**Kick-off: short flanged ball carriage for our size 15 rail**

Builders of small machine tools and handling axes want a carriage for places where our long one does not fit. It rolls on our existing rail and carries a machine table. Plan for 60,000 a year.

**Fixed by the neighbours**
- Rail: 15 mm wide, 14.3 mm high. Each side has two ground grooves of 1.56 mm radius, centred 7.29 mm from the rail's centre plane, 9.56 and 14.24 mm above the bed. The waist is 9.8 mm wide. Below it, a 45 degree flare widens to the full 15 mm at 4.3 mm above the bed.
- Table, to ISO 12090-1: mounting face 24 mm above the bed and 47 mm wide, with one pair of M5 threads 38 mm apart. Users must also be able to bolt from below with M4 cap screws.
- Greasing: a standard M4 nipple, at whichever end the user can reach.

**Targets**
- Length: 55 mm at most, with everything fitted to the ends.
- Mass: 150 g at most.
- Working load: 1.5 kN down, up or sideways for 5,000 km.
- Occasional standing load: 8 kN down, up or sideways.
- Travel: 3 m, at up to 3 m/s.
- Push force without load: 6 N at most, greased and sealed.
- Surroundings: chips and dust, -10 to +70 °C. The rail must be wiped at both ends and along both sides.
- One greasing point must serve everything that rolls.
- The carriage is shipped and serviced off the rail. Nothing may fall out when it is slid off.
- Factory cost: EUR 12 at most, bought parts included.

Processes and suppliers are open. Please show the main alternatives, and say plainly where a target is not reached.

# The design

Positions are x from the rail's centre plane and y up from the carriage's underside, which lies 4.3 mm above the bed.

## Design decisions

**1. Balls that circulate.** A cage of balls that does not circulate moves half the carriage's travel, so 3 m of travel would need 1.5 m of cage movement. It cannot fit in 55 mm. Each of the four rows therefore becomes a closed loop.

**2. A 3 mm ball.** The rail's 1.56 mm groove is 0.52 of this ball's diameter. A 1/8 inch ball has a radius of 1.59 mm and does not fit the groove. A 2.5 mm ball fits it loosely and is stressed more. The ball centres lie at x ±7.25, y 9.9 and 5.3, and touch at 45 degrees. The upper rows carry downward load, the lower rows lift, and both rows of one leg side load.

**3. Nine loaded balls a row.** A central force down, up or sideways loads two rows: 8,000 / (18 × cos 45°) = 630 N a ball on average. I estimate a dynamic rating of 6 kN. The life target needs 1.5 × (5,000 / 100)^(1/3) = 5.5 kN. Seven balls would give about 6 × (7/9)^(2/3) = 5.1 kN, too little. Eleven need 6 mm more steel and 16 more balls, about 28 g in all, which breaks the mass limit. Nine balls set the body's length at 27 mm.

**4. Loops tilted 22 degrees.** The return bores lie 6.1 mm from the loaded rows.
- Flat loops would put them at x 13.35, 0.2 mm from the pockets for the M4 heads, with only 1.3 mm of steel between the two bores and no room there for an end screw.
- At 45 degrees the lower bore would break through the underside.
- At 22 degrees the bores lie at x 12.91, y 12.19 and 3.01. An M2.5 screw fits between them, and 0.64 mm of steel remains beside the pocket.

**5. One steel body, from drawn profile.** Milling from a 47 × 19.7 mm bar would turn over a third of it into chips. The cost aim favours cold-drawn profile with slot, grooves and flanks already formed. It needs one section along its length; only holes, head pockets and the raceways' ends depart from it. Case-hardening steel 20MnCr5 gives hard raceways and leaves the threads soft. Shallow recesses divide the top into three lands, which reduces grinding.

**6. A bridge that holds the legs together.** Lift pulls at the table screws and spreads the legs. At 8 kN the moment is 4,000 × (10.25 + 11.75) = 88,000 N mm. The section under the recess is 27 × 7.1 mm, so bending is 388 MPa and direct tension 21 MPa: about 410 MPa nominal, before the notch effect of the slot's corners, against some 800 MPa yield in the core. The slot's hard surface can hardly yield, so the peak stress at its 0.5 mm corner radii must be worked out before release. As the legs spread, the contact climbs round the groove, so the raceways run on more than 50 degrees past the line of contact.

**7. Easing balls in and out of load.** The raceway opens by 0.015 mm over its last 4.5 mm. I estimate that a ball is squeezed 0.013 mm at 3 kN, so it takes up load gradually.

**8. Turns split into cap and guide.** A closed 180 degree passage cannot be drawn from a simple mould. The acetal cap forms its outer half and an acetal return guide its inner half. The passage is 3.3 mm wide. At 3 m/s a ball moves at 1.5 m/s, and turning it takes 0.00011 × 1.5² / 0.00305 = 0.08 N, which suits plastic. One cap shape serves both ends and one guide shape four places, which saves moulds.

**9. Slots narrower than the ball.** Off the rail, a steel raceway edge and a retainer's lip hold each loaded ball. The openings are 2.77 mm in the upper rows and 2.64 mm in the lower. The upper retainer is acetal. The lower ones have a lip only 0.5 mm thick at its tip, so they are glass-filled nylon and seat directly on the body.

**10. Sealing round the rail.** A nitrile wiper at each end is bent aside by 0.25 mm. A TPU lip under each leg is bent by only 0.15 mm, to keep the push force down. It is moulded onto the lower retainer, so it needs no fixings. Side seals run 39.2 mm from wiper to wiper, and a toe on each wiper continues their line. A glass-filled nylon plate squeezes the wiper's bead from 1.4 to 1.1 mm.

**11. One grease port, equal branches.** A channel in the cap's hidden face is closed by the body. It leads along each guide's back to a hole in its middle, then equally to the upper and lower turns. The balls carry grease round. Both caps have the M4 port, so nipple and plug can change places.

## Making

- Body: part off drawn profile, face, drill, ream and tap, and mill the head pockets; carburise the slot and harden; grind lands, reference sides and raceways in one holding. Grinding stock is 0.15 mm.
- Caps, guides, retainers and plates: injection-moulded. Caps need two side cores for the blind side ports, 0.5 degree draft and cored fronts; the grease port is tapped afterwards.
- Side seals: moulded onto the lower retainers.
- Wipers: pressed and cured in a shut mould.
- Bought: 96 balls of 100Cr6, graded by the micron to set preload; four M2.5 × 12 button screws; one M4 × 6 plug; one M4 funnel nipple with check ball.

## Assembly

1. Stick twelve balls into the first cap with grease and press two guides over them.
2. Press the cap onto the body; add wiper, plate and two screws.
3. Slide in the upper retainer and both lower retainers with their seals.
4. Fill raceways and return bores with 72 balls.
5. Fill the second cap in the same way and fit it, then its wiper, plate and screws.
6. Fit plug and nipple. Run on a master rail; check height and push force.

## Check against the brief

- **Rail and table:** met. 4.3 + 19.7 = 24 mm high, 47 mm wide, M5 threads 38 mm apart. The pockets are 7.6 mm across for 7 mm M4 heads.
- **Length:** met, 27 + 2 × 8 + 2.2 + 3 = 48.2 mm over plug and nipple, against 55 mm.
- **Mass:** met, 135 g against 150 g. The body is 14.1 cm³ of steel, or 110 g, and the balls are 11 g.
- **Working life:** to be tested. (6 / 1.5)³ × 100 = 6,400 km on the estimated rating, for a central force. A diagonal force can fall on one row, and an off-centre one adds a moment; both shorten the life. So does preload, which the sum leaves out: 1.63 kN in all already uses up the margin over 5,000 km. Rating and preload must be calculated before the life test.
- **8 kN down or sideways:** to be tested. Downward contact pressure is estimated to reach about 4,200 MPa, the usual static limit for ball guides, only at 10 kN. Sideways, the carriage's ground side must rest against a shoulder on the table: two M5 screws at about 6 kN each hold only 2 × 6,000 × 0.15 = 1,800 N by friction. One leg takes the whole side load and bends outward; how far the contact patch then climbs is still to be calculated.
- **8 kN up:** missed as full contact. The contact patch is estimated to reach the body raceway's edge at about 6.4 kN, and the rail groove's edge sooner. A thicker bridge would spread less, but height and mass are limited. Before release the legs must be held stiffly enough to keep the patch within both grooves at 8 kN; if that cannot be done within 150 g, the buyer must decide between more mass and less lift. The model doesn't have this stiffening yet; it still has the bridge described above. Bolted from below, each M4 screw is pulled by at least 4 kN; its strength class and tightening must be settled too.
- **3 m travel:** met; the loops set no limit.
- **3 m/s:** to be tested.
- **Push force:** to be tested; estimated at 2 to 5 N.
- **Temperature:** to be tested. The upper retainer grows about 0.15 mm from 20 to 70 °C and has 0.4 mm of room. The side seals and their tails have no end play and push against the soft wipers as they grow.
- **Chips and dust:** to be tested. Wipers and side seals form one line round the rail.
- **Greasing:** M4 at either end is met. Even feed to all four loops is to be tested.
- **Nothing falls out:** met at drawn size, with openings of 2.77 and 2.64 mm for 3 mm balls. Moulding tolerances must stay within the 0.23 mm left at the upper rows, and the 0.14 mm left where these enter the caps; rough handling is to be tested.
- **Cost and volume:** not costed. Drawn profile, shared mouldings and stock balls and screws serve both, but EUR 12 stays open until parts and assembly are priced at 60,000 a year.

Other trade-offs: the 0.64 mm wall beside the head pockets needs accurate drilling, and a pitted carriage is replaced whole.

design.py (build123d, millimetres) builds the pieces and their assembly, and ends with product, the parts list, where each made piece names the folder of its shop programs. Its other words: bodies: what moves as one, the first standing still; joins: how the copies of a body hold; joints: a tree, each at 0 in the pose drawn; followers: pushed along until they touch; order: each copy with the way it comes from, and how far; show: about six seconds of the product at work; part_of: the larger machine; yearly: how many are made in a year; spec: the ratings, loads, sizes and flows of such a product.

FILE: design.py
"""Short flanged ball carriage for a size 15 profile rail.

Each piece is drawn on the rail's section: X across, Y up from the carriage's underside, Z along the rail.
"""
from math import cos, radians, sin, sqrt, tan

from build123d import *


# Mating rail, sold separately: width and system height to ISO 12090-1 size 15, grooves and waist the maker's own
RAIL_W, RAIL_H, RAIL_WAIST, RAIL_LAND = 15, 14.3, 9.8, 1.2
RAIL_CHIN = 5.45  # the underside of the rail's head, over the lower retainer's lip
SYSTEM_H, BED_GAP = 24, 4.3
RAIL_TOP = RAIL_H - BED_GAP
RAIL_GAP = 0.25  # between the rail and the caps and retainers
LIP_PRESS, SIDE_PRESS = 0.25, 0.15  # how far the rail bends the lips of wiper and side seal aside

# Four ball loops, face to face
BALL_D = 3
RACE_D = 3.12  # groove radius 0.52 ball diameters
CROWN, CROWN_L = 0.015, 4.5  # ground relief at each end of a raceway: more than a ball is squeezed at working load
PASSAGE_D, SEAT_D, MOUTH_D, MOUTH_ANGLE = 3.3, 3.2, 3.5, 60
ROW_X, ROW_MID, ROW_RISE = 7.25, 7.6, 2.3
TURN_R, LOOP_TILT, CONTACT = 3.05, 22, 45
ROW_BALLS, TURN_BALLS = 9, 3

# Body
BODY_L, BODY_W, BODY_H = 27, 47, SYSTEM_H - BED_GAP
RECESS_INNER, RECESS_OUTER, RECESS_DEPTH, RECESS_R, TOP_CHAMFER = 6.6, 13.1, 0.6, 1.5, 0.5
BAND_H, EDGE_X, EDGE_Y = 5.5, 23.3, 12.5  # the ground reference band stands proud of the flange's edge
FOOT_X, FOOT_H, LEG_X, LEG_LEAN, SWEEP_Y = 16.4, 1.5, 17.3, 5, 4.4
SLOT_W, SLOT_H, REBATE_X, REBATE_H, ROOT_R = 15.5, 12, 10.2, 2.1, 0.5
SHOULDER_X = 7  # the raceways run on 52 degrees past the line of contact, since the patch climbs as the legs spread under lift
TABLE_PITCH, TABLE_THREAD, TABLE_SINK = 38, 5, 5.3  # ISO 12090-1 size 15 flange: M5, 38 apart
FLANGE_H, SCALLOP_D = 8, 7.6  # seat for an ISO 4762 M4 head from below
SCREW_X, SCREW_THREAD = 13.3, 2.5
SCREW_L, SCREW_TAP_DEPTH, SCREW_CORE, SCREW_CORE_DEPTH = 12, 6.5, 2.05, 8
PEG_X, PEG_Y, PEG_D, PEG_L, PEG_HOLE_DEPTH = 7.5, 17, 2, 3, 4.5

# End cap
CAP_W, CAP_H, CAP_L, CAP_R, DRAFT = 32.5, 19, 9, 0.4, 0.5
RIM = 0.9
PORT_Y, PORT_THREAD = 15.4, 4
PLUG_L, PLUG_HOLE_D = 6, 4.3
SIDE_PORT_Y, SIDE_PORT_Z, SIDE_PORT_D, SIDE_PILOT_D, SIDE_PILOT_DEPTH = 16.3, 2.4, 2.3, 1.2, 1.8
PLAY = 0.1  # a side, where one moulding sits in another
SCREW_HOLE_D, TONGUE_Z, MOUTH_L = 2.7, 3.5, 1
PRESS, LEAD = 0.04, 0.25  # interference in all, and lead-in, on pegs, pins, tabs and guides
CHANNEL_Y, CHANNEL_W, CHANNEL_DEPTH = 15.2, 1, 0.8
WELL_X, WELL_W, WELL_H, WELL_DEPTH = 12.8, 1.6, 2.8, 3.2
CORE_OUTS = [(7.2, 15.4, 6.6, 3.6, 5), (13.1, 13.6, 2.8, 7.2, 1.8), (13.1, 3.1, 2.8, 3.8, 1.8)]  # x, y, w, h, depth

# Seal plate and wiper
PLATE_T, PLATE_TAB_W, PLATE_EAR_H, PLATE_GAP = 1.8, 18.4, 6.6, 0.9
HEAD_RECESS, SCREW_RECESS_W, PLUG_RECESS_W = 1, 4.9, 7.8
WIPER_W, WIPER_H, WIPER_R, WIPER_T, WIPER_SEAT = 21.6, 12.4, 1, 0.8, 1.1
BEAD_W, BEAD_H = 0.6, 1.4  # the plate squeezes the wiper's bead by a fifth
LIP_L, LIP_TIP = 1.7, 0.75

# Return guide, retainers and side seal
SPOOL_R, SPOOL_L, BRIDGE_W, BRIDGE_H, DUCT_W = 2.1, 3.8, 2.4, 1.6, 1
RETAINER_W, TAB_L, TAB_T, UPPER_TAB_W = 13, 2, 0.8, 7
PIN_X, PIN_Y, PIN_D = 6.4, 2.8, 1  # keeps the lower retainer on its seat in the body
LOWER_BASE_Y, LOWER_RELIEF = 0.8, 0.5
GATE_NOTCH_L, GATE_NOTCH_DEPTH = 5, 0.6  # keeps the gate's stub off the lower retainer's seat
SIDE_SEAL_X, SIDE_SEAL_ROOT_X, SIDE_SEAL_T, SIDE_SEAL_TIP = 9.5, 8.7, 0.65, 0.3

FACE_Z = CAP_L - PLATE_T
HEAD_Z = CAP_L - HEAD_RECESS
WIPER_Z = FACE_Z - WIPER_SEAT
STRIP_L = BODY_L - 4 * PLAY  # room to grow at 80 C
SEAL_L = BODY_L + 2 * WIPER_Z  # from wiper to wiper
UPPER_TOP = SLOT_H - PLAY
BALL_PITCH = BODY_L / ROW_BALLS
SPOOL_X = ROW_X + TURN_R * cos(radians(LOOP_TILT))
SPOOL_RISE = ROW_RISE + TURN_R * sin(radians(LOOP_TILT))
LOOPS = [(side, level) for side in (1, -1) for level in (1, -1)]


def pair(x, y):
    return [(x, y), (-x, y)]


def both_sides(right):
    """The corners of a symmetric outline, from those of its right half."""
    return [*right, *[(-x, y) for x, y in reversed(right)]]


def loop_plane(side, level):
    """The plane of one ball loop: origin between its two straights, x toward the return bore, y along the rail."""
    out = Vector(side * cos(radians(LOOP_TILT)), level * sin(radians(LOOP_TILT)))
    return Plane((side * SPOOL_X, ROW_MID + level * SPOOL_RISE), x_dir=out, z_dir=out.cross(Vector(0, 0, 1)))


def rows(shift=0):
    """The four rows of loaded balls, shifted outward along their lines of contact."""
    return [(side * (ROW_X + shift * cos(radians(CONTACT))), ROW_MID + level * (ROW_RISE + shift * sin(radians(CONTACT)))) for side, level in LOOPS]


# Each groove's centre lies beyond the ball's, so that the ball touches on the line of contact only
RACES, RAIL_RACES = rows((BALL_D - RACE_D) / 2), rows((RACE_D - BALL_D) / 2)
BORES = [tuple(loop_plane(*loop).from_local_coords((TURN_R, 0)))[:2] for loop in LOOPS]
SCREWS, PEGS, TABLE_HOLES = pair(SCREW_X, ROW_MID), pair(PEG_X, PEG_Y), pair(TABLE_PITCH / 2, 0)


def rail_section(gap, grooves=True):
    """The rail's outline, grown by gap."""
    half, waist = RAIL_W / 2, RAIL_WAIST / 2
    above, below = ROW_MID + RAIL_LAND / 2, ROW_MID - RAIL_LAND / 2
    with BuildSketch() as rail:
        Polygon(*both_sides([(half, -BED_GAP), (half, 0), (waist, half - waist), (waist, RAIL_CHIN), (half - below + RAIL_CHIN, RAIL_CHIN),
                             (half, below), (half, above), (half - RAIL_TOP + above, RAIL_TOP)]), align=None)
        offset(amount=gap, kind=Kind.INTERSECTION)
        if grooves:
            with Locations(RAIL_RACES):
                Circle(RACE_D / 2 - gap, mode=Mode.SUBTRACT)
    return rail.sketch


def rail_room(gap_0, z_0, gap_1, z_1):
    """A tapered room round the rail."""
    with BuildPart() as room:
        loft([Pos(Z=z_0) * rail_section(gap_0, grooves=False), Pos(Z=z_1) * rail_section(gap_1, grooves=False)], ruled=True)
        with Locations((0, 0, (z_0 + z_1) / 2)), Locations(RAIL_RACES):
            Cone(RACE_D / 2 - gap_0, RACE_D / 2 - gap_1, z_1 - z_0, mode=Mode.SUBTRACT)
    return room.part


def flank():
    """The right flank, from the foot's chamfer through the hollow sweep to the flange's edge."""
    sweep = (LEG_X + (SWEEP_Y - FOOT_H) * tan(radians(LEG_LEAN)), SWEEP_Y)
    with BuildLine() as line:
        leg = Polyline((FOOT_X, 0), (LEG_X, FOOT_H), sweep)
        TangentArc(sweep, (EDGE_X, EDGE_Y), tangent=leg % 1)
    return line.line


def body_section(stock=0):
    """With stock on lands, bands and raceways, this is the cold-drawn bar."""
    side, top, band, floor = BODY_W / 2 + stock, BODY_H + stock, BODY_H - BAND_H, BODY_H - RECESS_DEPTH
    upper, lower, rise = ROW_MID + ROW_RISE, ROW_MID - ROW_RISE, top - floor
    with BuildSketch() as section:
        with BuildLine():
            Polyline((0, SLOT_H), (SHOULDER_X, SLOT_H), (SHOULDER_X, upper), (SLOT_W / 2, upper), (SLOT_W / 2, lower), (SHOULDER_X, lower),
                     (SHOULDER_X, REBATE_H), (REBATE_X, REBATE_H), (REBATE_X, 0), (FOOT_X, 0))
            add(flank())
            Polyline((EDGE_X, EDGE_Y), (EDGE_X, band + EDGE_X - BODY_W / 2), (side, band + stock), (side, BODY_H - TOP_CHAMFER - stock),
                     (BODY_W / 2 - TOP_CHAMFER - stock, top), (RECESS_OUTER + rise, top), (RECESS_OUTER, floor), (RECESS_INNER, floor), (RECESS_INNER - rise, top), (0, top))
            mirror(about=Plane.YZ)
        make_face()
        for corners, radius in (([(SHOULDER_X, SLOT_H), (REBATE_X, REBATE_H)], ROOT_R), ([(RECESS_INNER, floor), (RECESS_OUTER, floor)], RECESS_R)):
            fillet([section.vertices().sort_by_distance((*corner, 0))[0] for corner in both_sides(corners)], radius)
        with Locations(RACES):
            Circle(RACE_D / 2 - stock, mode=Mode.SUBTRACT)
    return section.sketch


def make_body():
    with BuildPart() as body:
        extrude(body_section(), BODY_L / 2, both=True)
        for end in (Plane.XY.offset(BODY_L / 2), Plane.XY.rotated((0, 180, 0)).offset(BODY_L / 2)):
            with Locations(end):
                with Locations(BORES):
                    CounterSinkHole(PASSAGE_D / 2, MOUTH_D / 2, BODY_L, MOUTH_ANGLE)
                with Locations(RACES):  # the crown eases each ball into the load, and a chamfer breaks the edge before it
                    Cone(RACE_D / 2, RACE_D / 2 + CROWN, CROWN_L, align=(Align.CENTER, Align.CENTER, Align.MAX), mode=Mode.SUBTRACT)
                    Cone(0, MOUTH_D / 2, MOUTH_D / 2 / tan(radians(MOUTH_ANGLE / 2)), align=(Align.CENTER, Align.CENTER, Align.MAX), mode=Mode.SUBTRACT)
                with Locations(SCREWS):
                    Hole(SCREW_THREAD / 2, SCREW_TAP_DEPTH)
                    Hole(SCREW_CORE / 2, SCREW_CORE_DEPTH)
                with Locations(PEGS):
                    Hole(PEG_D / 2, PEG_HOLE_DEPTH)
        with Locations(Plane.XZ.rotated((180, 0, 0)).offset(BODY_H)), Locations(TABLE_HOLES):
            CounterSinkHole(TABLE_THREAD / 2, TABLE_SINK / 2, FLANGE_H, 90)
        with BuildSketch(Plane.XZ):
            for x, y in TABLE_HOLES:
                SlotCenterPoint((2 * x, y), (x, y), SCALLOP_D)
        extrude(amount=FLANGE_H - BODY_H, mode=Mode.SUBTRACT)
    return body.part


def guide_blank(side, grow=0):
    """Two half spools and the bridge between them, before the ball tracks are cut."""
    with BuildPart() as blank:
        with Locations(loop_plane(side, 1), loop_plane(side, -1)):
            Cylinder(SPOOL_R, SPOOL_L + grow)
        with Locations((side * SPOOL_X, ROW_MID)):
            Box(BRIDGE_W + grow, 2 * SPOOL_RISE, 2 * BRIDGE_H)
        split(bisect_by=Plane.XY)
    return blank.part


def turn_mouths():
    """Cap and guide are flared where a ball comes out of a return bore."""
    with BuildPart() as mouths, Locations(BORES):
        Cone(MOUTH_D / 2, BALL_D / 2, MOUTH_L, align=(Align.CENTER, Align.CENTER, Align.MIN))
    return mouths.part


def turn_pockets():
    """The four ball turns and the two guide seats in a cap's hidden face."""
    with BuildPart() as turn:
        with BuildSketch(Plane.XZ):
            SlotCenterToCenter(2 * TURN_R, PASSAGE_D)
            split(bisect_by=Plane.YZ)
        revolve(revolution_arc=180)
    with BuildPart() as pockets:
        for loop in LOOPS:
            add(loop_plane(*loop) * turn.part)
        for side in (1, -1):
            add(guide_blank(side, -PRESS))
        add(turn_mouths())
    return pockets.part


def hidden_face_hollows():
    """All that opens to a cap's hidden face: turns, scoops, grease channel and the seats for the retainers' tab and pins."""
    with BuildPart() as hollows:
        add(turn_pockets())
        # A square notch runs into each turn: its two stout edges close in and lift the ball out of the rail's groove, ahead of the blunt tongue
        with BuildSketch():
            add(rail_section(RAIL_GAP))
            with Locations((0, (RAIL_TOP + RAIL_CHIN) / 2)):
                Rectangle(RAIL_W + 2 * RAIL_GAP, RAIL_TOP - RAIL_CHIN + 2 * RAIL_GAP)
        extrude(amount=TONGUE_Z)
        with BuildSketch():
            with Locations((0, CHANNEL_Y)):
                Rectangle(2 * WELL_X, CHANNEL_W)
            with Locations(pair(SPOOL_X, CHANNEL_Y)):
                Rectangle(CHANNEL_W, CHANNEL_Y - ROW_MID - SPOOL_RISE, align=(Align.CENTER, Align.MAX))
        extrude(amount=CHANNEL_DEPTH)
        with BuildSketch(), Locations(pair(SPOOL_X, ROW_MID)):  # over the guide's middle the grease divides evenly between the two turns
            Rectangle(CHANNEL_W, 2 * SPOOL_RISE)
        extrude(amount=SPOOL_R + CHANNEL_DEPTH)
        with BuildSketch(), Locations(pair(WELL_X, CHANNEL_Y + WELL_W / 2)):  # wells behind the blind side ports
            SlotOverall(WELL_H, WELL_W, rotation=90)
        extrude(amount=WELL_DEPTH, taper=DRAFT)
        with BuildSketch():
            with Locations((0, UPPER_TOP - TAB_T / 2)):
                Rectangle(UPPER_TAB_W - PRESS, TAB_T - PRESS)
            with Locations(pair(PIN_X, PIN_Y)):
                Circle((PIN_D - PRESS) / 2)
        extrude(amount=TAB_L + PLAY)
    return hollows.part


def seal_slots():
    """The side seals pass under the cap, and the tails that carry them lie in a groove."""
    ledge, roof = SIDE_SEAL_X + PLAY, LOWER_BASE_Y + TAB_T
    with BuildPart() as slots:
        with BuildSketch():
            Polygon(*both_sides([(ledge, -TAB_T), (ledge, LOWER_BASE_Y), (REBATE_X, LOWER_BASE_Y), (REBATE_X, roof)]), align=None)
        extrude(amount=FACE_Z, taper=-DRAFT)
    return slots.part


def side_port(side):
    """The blind, countersunk pilot that is drilled open to grease from the side."""
    with BuildPart() as port, Locations(Plane((side * CAP_W / 2, SIDE_PORT_Y, SIDE_PORT_Z), z_dir=(side, 0, 0))):
        CounterSinkHole(SIDE_PILOT_D / 2, SIDE_PORT_D / 2, SIDE_PILOT_DEPTH, 90, mode=Mode.ADD)
    return port.part


def plate_outline(play=0):
    """The plate passes through the cap's rim with a tab at the top and an ear at each screw."""
    with BuildSketch() as outline:
        Rectangle(CAP_W - 2 * RIM - 2 * play, CAP_H - RIM - play, align=(Align.CENTER, Align.MIN))
        Rectangle(PLATE_TAB_W - 2 * play, CAP_H, align=(Align.CENTER, Align.MIN))
        with Locations((0, ROW_MID)):
            Rectangle(CAP_W - 2 * play, PLATE_EAR_H - 2 * play)
    return outline.sketch


def wiper_outline(play=0):
    """Its legs run out at the underside, where they meet the side seals."""
    with BuildSketch() as outline:
        RectangleRounded(WIPER_W + 2 * play, 2 * (WIPER_H + play), WIPER_R + play)
        split(bisect_by=Plane.ZX)
    return outline.sketch


def make_end_cap(port_d=PORT_THREAD):
    with BuildPart() as cap:
        with BuildSketch():
            RectangleRounded(CAP_W, CAP_H, CAP_R, align=(Align.CENTER, Align.MIN))
        extrude(amount=CAP_L, taper=DRAFT)
        with BuildSketch(Plane.XY.offset(FACE_Z)):  # the rim is what stays round the seal plate
            add(plate_outline())
        extrude(amount=PLATE_T, mode=Mode.SUBTRACT)
        with BuildSketch(Plane.XY.offset(FACE_Z)):
            add(wiper_outline(PLAY))
        extrude(amount=-WIPER_SEAT, mode=Mode.SUBTRACT)
        for x, y, w, h, depth in CORE_OUTS:
            with BuildSketch(Plane.XY.offset(FACE_Z)), Locations(pair(x, y)):
                RectangleRounded(w, h, ROOT_R)
            extrude(amount=-depth, taper=2 * DRAFT, mode=Mode.SUBTRACT)
        # what stays in the rail's grooves forms the tongues
        add(rail_room(RAIL_GAP, TONGUE_Z, RAIL_GAP + CAP_L * tan(radians(DRAFT)), CAP_L), mode=Mode.SUBTRACT)
        add([hidden_face_hollows(), seal_slots(), side_port(1), side_port(-1)], mode=Mode.SUBTRACT)
        with Locations(SCREWS):
            Hole(SCREW_HOLE_D / 2)
        with Locations((0, PORT_Y)):
            Hole(port_d / 2)
        with BuildSketch(), Locations(PEGS):
            Circle((PEG_D + PRESS) / 2)
        extrude(amount=-PEG_L)
        chamfer(cap.edges().group_by(Axis.Z)[0], LEAD)
    return cap.part


def guide_ducts():
    """Grease runs down the guide's back, and through a hole in its middle."""
    with BuildPart() as ducts, Locations((SPOOL_X, ROW_MID)):
        Cylinder(DUCT_W / 2, 2 * ROW_MID, rotation=(90, 0, 0))
        Box(DUCT_W, DUCT_W, 2 * BRIDGE_H)
    return ducts.part


def make_return_guide():
    with BuildPart() as guide:
        add(guide_blank(1))
        with Locations(loop_plane(1, 1), loop_plane(1, -1)):
            Torus(TURN_R, PASSAGE_D / 2, mode=Mode.SUBTRACT)
        add([turn_mouths(), guide_ducts()], mode=Mode.SUBTRACT)
    return guide.part


def lead_in(strip):
    """Chamfers the two far ends of a strip."""
    ends = strip.edges().group_by(Axis.Z)
    chamfer(ends[0] + ends[-1], LEAD)


def make_upper_retainer():
    with BuildPart() as retainer:
        with BuildSketch():
            with Locations((0, UPPER_TOP)):
                Rectangle(RETAINER_W, UPPER_TOP - RAIL_TOP - RAIL_GAP, align=(Align.CENTER, Align.MAX))
            with Locations(rows()):
                Circle(SEAT_D / 2, mode=Mode.SUBTRACT)
        extrude(amount=STRIP_L / 2, both=True)
        with Locations((0, UPPER_TOP - TAB_T / 2)):
            Box(UPPER_TAB_W, TAB_T, STRIP_L + 2 * TAB_L)
        lead_in(retainer)
    return retainer.part


def make_lower_retainer():
    """It lies against the body's shoulder and rebate, which take the side seal's push and shut the way round its back."""
    relief, lip = LOWER_BASE_Y + LOWER_RELIEF, RAIL_CHIN - RAIL_GAP
    with BuildPart() as retainer:
        with BuildSketch() as section:
            Polygon((SIDE_SEAL_ROOT_X, LOWER_BASE_Y), (REBATE_X, LOWER_BASE_Y), (REBATE_X, REBATE_H), (SHOULDER_X, REBATE_H), (SHOULDER_X, lip),
                    (0, lip), (0, relief), (SHOULDER_X, relief), align=None)
            chamfer(section.vertices().sort_by_distance((REBATE_X, REBATE_H, 0))[0], ROOT_R)
            add(rail_section(RAIL_GAP), mode=Mode.SUBTRACT)
            with Locations(rows()):
                Circle(SEAT_D / 2, mode=Mode.SUBTRACT)
        extrude(amount=STRIP_L / 2, both=True)
        with Locations((PIN_X, PIN_Y)):
            Cylinder(PIN_D / 2, STRIP_L + 2 * TAB_L)
        lead_in(retainer)
        with Locations((REBATE_X, LOWER_BASE_Y)):  # tails carry the side seal under the caps
            Box(REBATE_X - SIDE_SEAL_ROOT_X, TAB_T, SEAL_L, align=(Align.MAX, Align.MIN, Align.CENTER))
        lead_in(retainer)
        with Locations((REBATE_X, 0)):
            Box(GATE_NOTCH_DEPTH, REBATE_H, GATE_NOTCH_L, align=(Align.MAX, Align.MIN, Align.CENTER), mode=Mode.SUBTRACT)
    return retainer.part


def side_seal_section():
    """A long lip, which lies lightly on the 45 degree flare of the rail's foot."""
    top, heel, bottom = LOWER_BASE_Y, LOWER_BASE_Y - SIDE_SEAL_TIP, LOWER_BASE_Y - SIDE_SEAL_T
    tip = RAIL_W / 2 - heel - SIDE_PRESS * sqrt(2)
    with BuildSketch() as section:
        Polygon((tip, top), (tip, heel), (RAIL_W / 2 + RAIL_GAP, bottom), (SIDE_SEAL_X, bottom), (SIDE_SEAL_X, top), align=None)
    return section.sketch


def make_side_seal():
    with BuildPart() as seal:
        extrude(side_seal_section(), SEAL_L / 2, both=True)
    return seal.part


def wiper_throat():
    """The room inside the wiper's lip; a toe on each side carries the side seal's line of contact on to it."""
    with BuildPart() as throat:
        add(rail_room(LIP_PRESS, 0, -LIP_PRESS, WIPER_T + LIP_L))
        with BuildSketch():
            add(side_seal_section())
            mirror(about=Plane.YZ)
        extrude(amount=WIPER_T + LIP_L, mode=Mode.SUBTRACT)
    return throat.part


def make_wiper():
    with BuildPart() as wiper:
        add(rail_room(PLATE_GAP - PLAY, WIPER_T, LIP_TIP - LIP_PRESS, WIPER_T + LIP_L))
        extrude(wiper_outline(), WIPER_T + LIP_L, mode=Mode.INTERSECT)
        extrude(wiper_outline(), WIPER_T)
        with BuildSketch():
            add(wiper_outline())
            add([wiper_outline(-BEAD_W), rail_section(PLATE_GAP + PLAY)], mode=Mode.SUBTRACT)
        extrude(amount=BEAD_H)
        add(wiper_throat(), mode=Mode.SUBTRACT)
    return wiper.part


def make_seal_plate():
    with BuildPart() as plate:
        with BuildSketch():
            add(plate_outline(PLAY))
            add(rail_section(PLATE_GAP), mode=Mode.SUBTRACT)
            with Locations(SCREWS):
                Circle(SCREW_HOLE_D / 2, mode=Mode.SUBTRACT)
            with Locations((0, PORT_Y)):
                Circle(PLUG_HOLE_D / 2, mode=Mode.SUBTRACT)
        extrude(amount=PLATE_T)
        with BuildSketch(Plane.XY.offset(PLATE_T)):  # the heads' recesses run out to the nearest edge
            SlotCenterPoint((0, CAP_H), (0, PORT_Y), PLUG_RECESS_W)
            for side in (1, -1):
                SlotCenterPoint((side * CAP_W / 2, ROW_MID), (side * SCREW_X, ROW_MID), SCREW_RECESS_W)
        extrude(amount=-HEAD_RECESS, mode=Mode.SUBTRACT)
    return plate.part


def make_button_screw(d, length, head_d, head_h, key):
    """ISO 7380 button head, with its hexagon socket."""
    rim, flat, lead = 0.15 * head_h, 0.2 * head_d, 0.12 * d
    with BuildPart() as screw:
        with BuildSketch(Plane.XZ):
            with BuildLine():
                Polyline((flat, head_h), (0, head_h), (0, -length), (d / 2 - lead, -length), (d / 2, lead - length), (d / 2, 0), (head_d / 2, 0), (head_d / 2, rim))
                RadiusArc((head_d / 2, rim), (flat, head_h), -head_d / 2)
            make_face()
        revolve()
        with BuildSketch(Plane.XY.offset(head_h)):
            RegularPolygon(key / 2, 6, major_radius=False)
        extrude(amount=-0.6 * head_h, mode=Mode.SUBTRACT)
    return screw.part


def make_end_screw():
    return make_button_screw(SCREW_THREAD, SCREW_L, head_d=4.7, head_h=1.4, key=1.5)


def make_plug():
    return make_button_screw(PORT_THREAD, PLUG_L, head_d=7.6, head_h=2.2, key=2.5)


def make_ball():
    with BuildPart() as ball:
        Sphere(BALL_D / 2)
    return ball.part


def make_grease_nipple(flats=6, hex_h=3, funnel_d=4.5, mouth_d=1.5):  # DIN 3405 funnel, for a pointed nozzle, on the far end
    with BuildPart() as nipple:
        with BuildSketch():
            RegularPolygon(flats / 2, 6, major_radius=False)
        extrude(amount=hex_h)
        Cylinder(PORT_THREAD / 2, PLUG_L, align=(Align.CENTER, Align.CENTER, Align.MAX))
        chamfer(nipple.edges().sort_by(Axis.Z)[0], PORT_THREAD / 8)
        with Locations((0, 0, hex_h)):
            CounterSinkHole(mouth_d / 2, funnel_d / 2, hex_h / 2, 120)  # down to the check ball
    return nipple.part


# Places: the rail runs along x, and the near end comes first
ALONG = Plane.YZ.location
SIDES = [ALONG, Rot(Z=180) * ALONG]
ENDS = [side * Pos(Z=BODY_L / 2) for side in reversed(SIDES)]
OTHER_LEG = Pos(Y=2 * ROW_MID) * Rot(Z=180)

# Ball stations round a loop: loaded row, far turn, return row, near turn
TURN_STEP = 180 / TURN_BALLS
STATIONS = [Vector(-TURN_R, (k + 0.5) * BALL_PITCH - BODY_L / 2) for k in range(ROW_BALLS)]
STATIONS += [Vector(0, BODY_L / 2) + Vector(-TURN_R, 0).rotate(Axis.Z, -(k + 0.5) * TURN_STEP) for k in range(TURN_BALLS)]
STATIONS += [-station for station in STATIONS]
LOOP_PLANES = [Plane(ALONG * loop_plane(*loop).location) for loop in LOOPS]

if __name__ == "__main__":
    cap, guide, wiper, plate = make_end_cap(), make_return_guide(), make_wiper(), make_seal_plate()
    retainer, seal, screw, ball = make_lower_retainer(), make_side_seal(), make_end_screw(), make_ball()
    assembly = Compound(children=[
        ALONG * make_body(),  # Body-1
        *[end * cap for end in ENDS],  # End cap
        *[end * leg * guide for end in ENDS for leg in (Pos(), OTHER_LEG)],  # Return guide
        ALONG * make_upper_retainer(),  # Upper retainer-1
        *[side * retainer for side in SIDES],  # Lower retainer
        *[side * seal for side in SIDES],  # Side seal
        *[end * Pos(Z=WIPER_Z) * wiper for end in ENDS],  # Wiper
        *[end * Pos(Z=FACE_Z) * plate for end in ENDS],  # Seal plate
        *[end * Pos(*at, HEAD_Z) * screw for end in ENDS for at in SCREWS],  # End screw
        ENDS[0] * Pos(0, PORT_Y, HEAD_Z) * make_plug(),  # Plug-1
        ENDS[1] * Pos(0, PORT_Y, HEAD_Z) * make_grease_nipple(),  # Grease nipple-1
        *[Pos(plane.from_local_coords(station)) * ball for station in STATIONS for plane in LOOP_PLANES],  # Ball
    ])


def balls(stations, loops=range(len(LOOPS))):
    return [f"Ball-{len(LOOPS) * station + loop + 1}" for station in stations for loop in loops]


def put(copies, way, travel):
    return {"put": copies, "from": [way, 0, 0], "travel": travel}


def end_steps(n, way, turn):
    """One end: the balls are stuck into the cap with grease and the guides pressed in over them; the cap goes onto the body, then wiper, plate and screws."""
    filled = [{"put": [f"End cap-{n}"]}, *[put(balls([turn[k]]), -way, 8) for k in (1, 0, 2)], put([f"Return guide-{2 * n - 1}", f"Return guide-{2 * n}"], -way, 6)]
    return [{"group": f"filled cap {n}", "steps": filled}, put([f"@filled cap {n}"], way, CAP_L + 3), put([f"Wiper-{n}"], way, 6),
            put([f"Seal plate-{n}"], way, 6), put([f"End screw-{2 * n - 1}", f"End screw-{2 * n}"], way, SCREW_L + 3)]


def side_seal_steps(n):
    lipped = [{"put": [f"Lower retainer-{n}"]}, {"put": [f"Side seal-{n}"], "from": [0, 0, -1], "travel": 3}]
    return [{"group": f"lipped retainer {n}", "steps": lipped}, put([f"@lipped retainer {n}"], 1, SEAL_L)]


HALF = len(STATIONS) // 2
LOADED, RETURNING = range(ROW_BALLS), range(HALF, HALF + ROW_BALLS)
FAR_TURN, NEAR_TURN = range(ROW_BALLS, HALF), range(HALF + ROW_BALLS, 2 * HALF)
ROWS = {"loaded rows": (LOADED, 1), "return rows": (RETURNING, -1)}
TURNS = {f"{end} turn {n + 1}": (balls(turn, [n]), plane.from_local_coords((0, way * BODY_L / 2)), -plane.z_dir)
         for end, turn, way in (("far", FAR_TURN, 1), ("near", NEAR_TURN, -1)) for n, plane in enumerate(LOOP_PLANES)}


def pushed(joint, stations, loop=0):
    """Each stretch of a loop is pushed on by the last ball of the stretch behind it."""
    return {"joint": joint, "between": balls([stations[0], (stations[0] - 1) % len(STATIONS)], [loop]), "pushed": True}


def circulate(pitches):
    """All balls shift along their loops by this share of a pitch."""
    return {"move": {name: pitches * BALL_PITCH for name in ROWS} | {name: pitches * TURN_STEP for name in TURNS}, "seconds": 1.2}


product = {
    "name": "Short flanged ball carriage, size 15",
    "yearly": 60000,
    "part_of": "linear axis on a size 15 profile rail",
    "pieces": {
        "Body": {"folder": "body", "material": "case-hardening steel 20MnCr5", "finish": "steel"},
        "End cap": {"folder": "end_cap", "material": "acetal (POM)", "finish": "black plastic"},
        "Return guide": {"folder": "return_guide", "material": "acetal (POM)", "finish": "black plastic"},
        "Upper retainer": {"folder": "upper_retainer", "material": "acetal (POM)", "finish": "black plastic"},
        "Lower retainer": {"folder": "lower_retainer", "material": "PA6-GF30", "finish": "black plastic"},
        "Side seal": {"folder": "side_seal", "material": "TPU", "finish": "black rubber"},  # 80 Shore A
        "Wiper": {"folder": "wiper", "material": "rubber NBR", "finish": "black rubber"},
        "Seal plate": {"folder": "seal_plate", "material": "PA6-GF30", "finish": "black plastic"},
        "End screw": {"bought": f"ISO7380 M{SCREW_THREAD}x{SCREW_L}", "finish": "blackened steel"},  # 0.08 N m, with removable thread lock
        "Plug": {"bought": f"ISO7380 M{PORT_THREAD}x{PLUG_L}", "finish": "blackened steel"},  # 0.3 N m, with thread sealant, like the nipple
        "Grease nipple": {"bought": "funnel grease nipple M4 with check ball", "material": "steel", "finish": "zinc steel", "grams": 1.1,
                          "threads": [{"male": True, "d": PORT_THREAD, "pitch": 0.7, "from": [0, 0, 0], "to": [0, 0, -PLUG_L]}]},
        "Ball": {"bought": f"BALL {BALL_D}", "material": "bearing steel 100Cr6", "finish": "chrome"},  # lapped, not plated; graded by the micron to set the preload
    },
    "bodies": {"carriage": ["Body-1"]} | {name: balls(row) for name, (row, _) in ROWS.items()} | {name: turn[0] for name, turn in TURNS.items()},
    "joins": [[f"Side seal-{n}", f"Lower retainer-{n}", "overmould"] for n in (1, 2)]
    + [[piece, f"End cap-{n}", "press"] for n in (1, 2)
       for piece in ("Body-1", f"Return guide-{2 * n - 1}", f"Return guide-{2 * n}", "Upper retainer-1", "Lower retainer-1", "Lower retainer-2")],
    "joints": [{"name": name, "type": "slide", "on": "carriage", "moves": name, "at": [0, 0, ROW_MID], "axis": [way, 0, 0],
                "range": [-BALL_PITCH / 2, BALL_PITCH / 2]} for name, (_, way) in ROWS.items()]
    + [{"name": name, "type": "hinge", "on": "carriage", "moves": name, "at": list(at), "axis": list(axis),
        "range": [-TURN_STEP / 2, TURN_STEP / 2]} for name, (_, at, axis) in TURNS.items()],
    "followers": [pushed(f"far turn {n + 1}", FAR_TURN, n) for n in range(len(LOOPS))] + [pushed("return rows", RETURNING)]
    + [pushed(f"near turn {n + 1}", NEAR_TURN, n) for n in range(len(LOOPS))] + [pushed("loaded rows", LOADED)],
    "order": [
        {"put": ["Body-1"]},
        *end_steps(1, -1, NEAR_TURN),
        put(["Upper retainer-1"], 1, BODY_L + 6), *side_seal_steps(1), *side_seal_steps(2),
        *[put(balls(layer), 1, BODY_L + 6) for layer in zip(LOADED, reversed(RETURNING))],
        *end_steps(2, 1, FAR_TURN),
        put(["Plug-1"], -1, PLUG_L + 3), put(["Grease nipple-1"], 1, PLUG_L + 3),
    ],
    "show": [circulate(pitches) for pitches in (0.5, -0.5, 0.5, -0.5, 0)],
    "spec": {
        "size": [None, BODY_W, BODY_H],
        "grams": 135,
        # The short carriage has one central pair of table holes where the long one has four
        "mates": [["Body-1", "flange block 15"], ["Body-1", "flange block 15 top", [0, 0, BODY_H], [0, 0, 1]],
                  ["Body-1", f"M{TABLE_THREAD}"], ["End cap-2", f"M{PORT_THREAD}"]],
        "loads": [{"on": "Body-1", "newtons": 10000, "way": way, "at": [0, 0, BODY_H]} for way in ([0, 0, -1], [0, 0, 1], [0, 1, 0])],
        "flows": [{"of": "grease", "in": [(BODY_L + HEAD_Z - PLUG_L) / 2, 0, PORT_Y], "out": list(plane.from_local_coords((TURN_R, BODY_L / 2)))} for plane in LOOP_PLANES],
    },
}
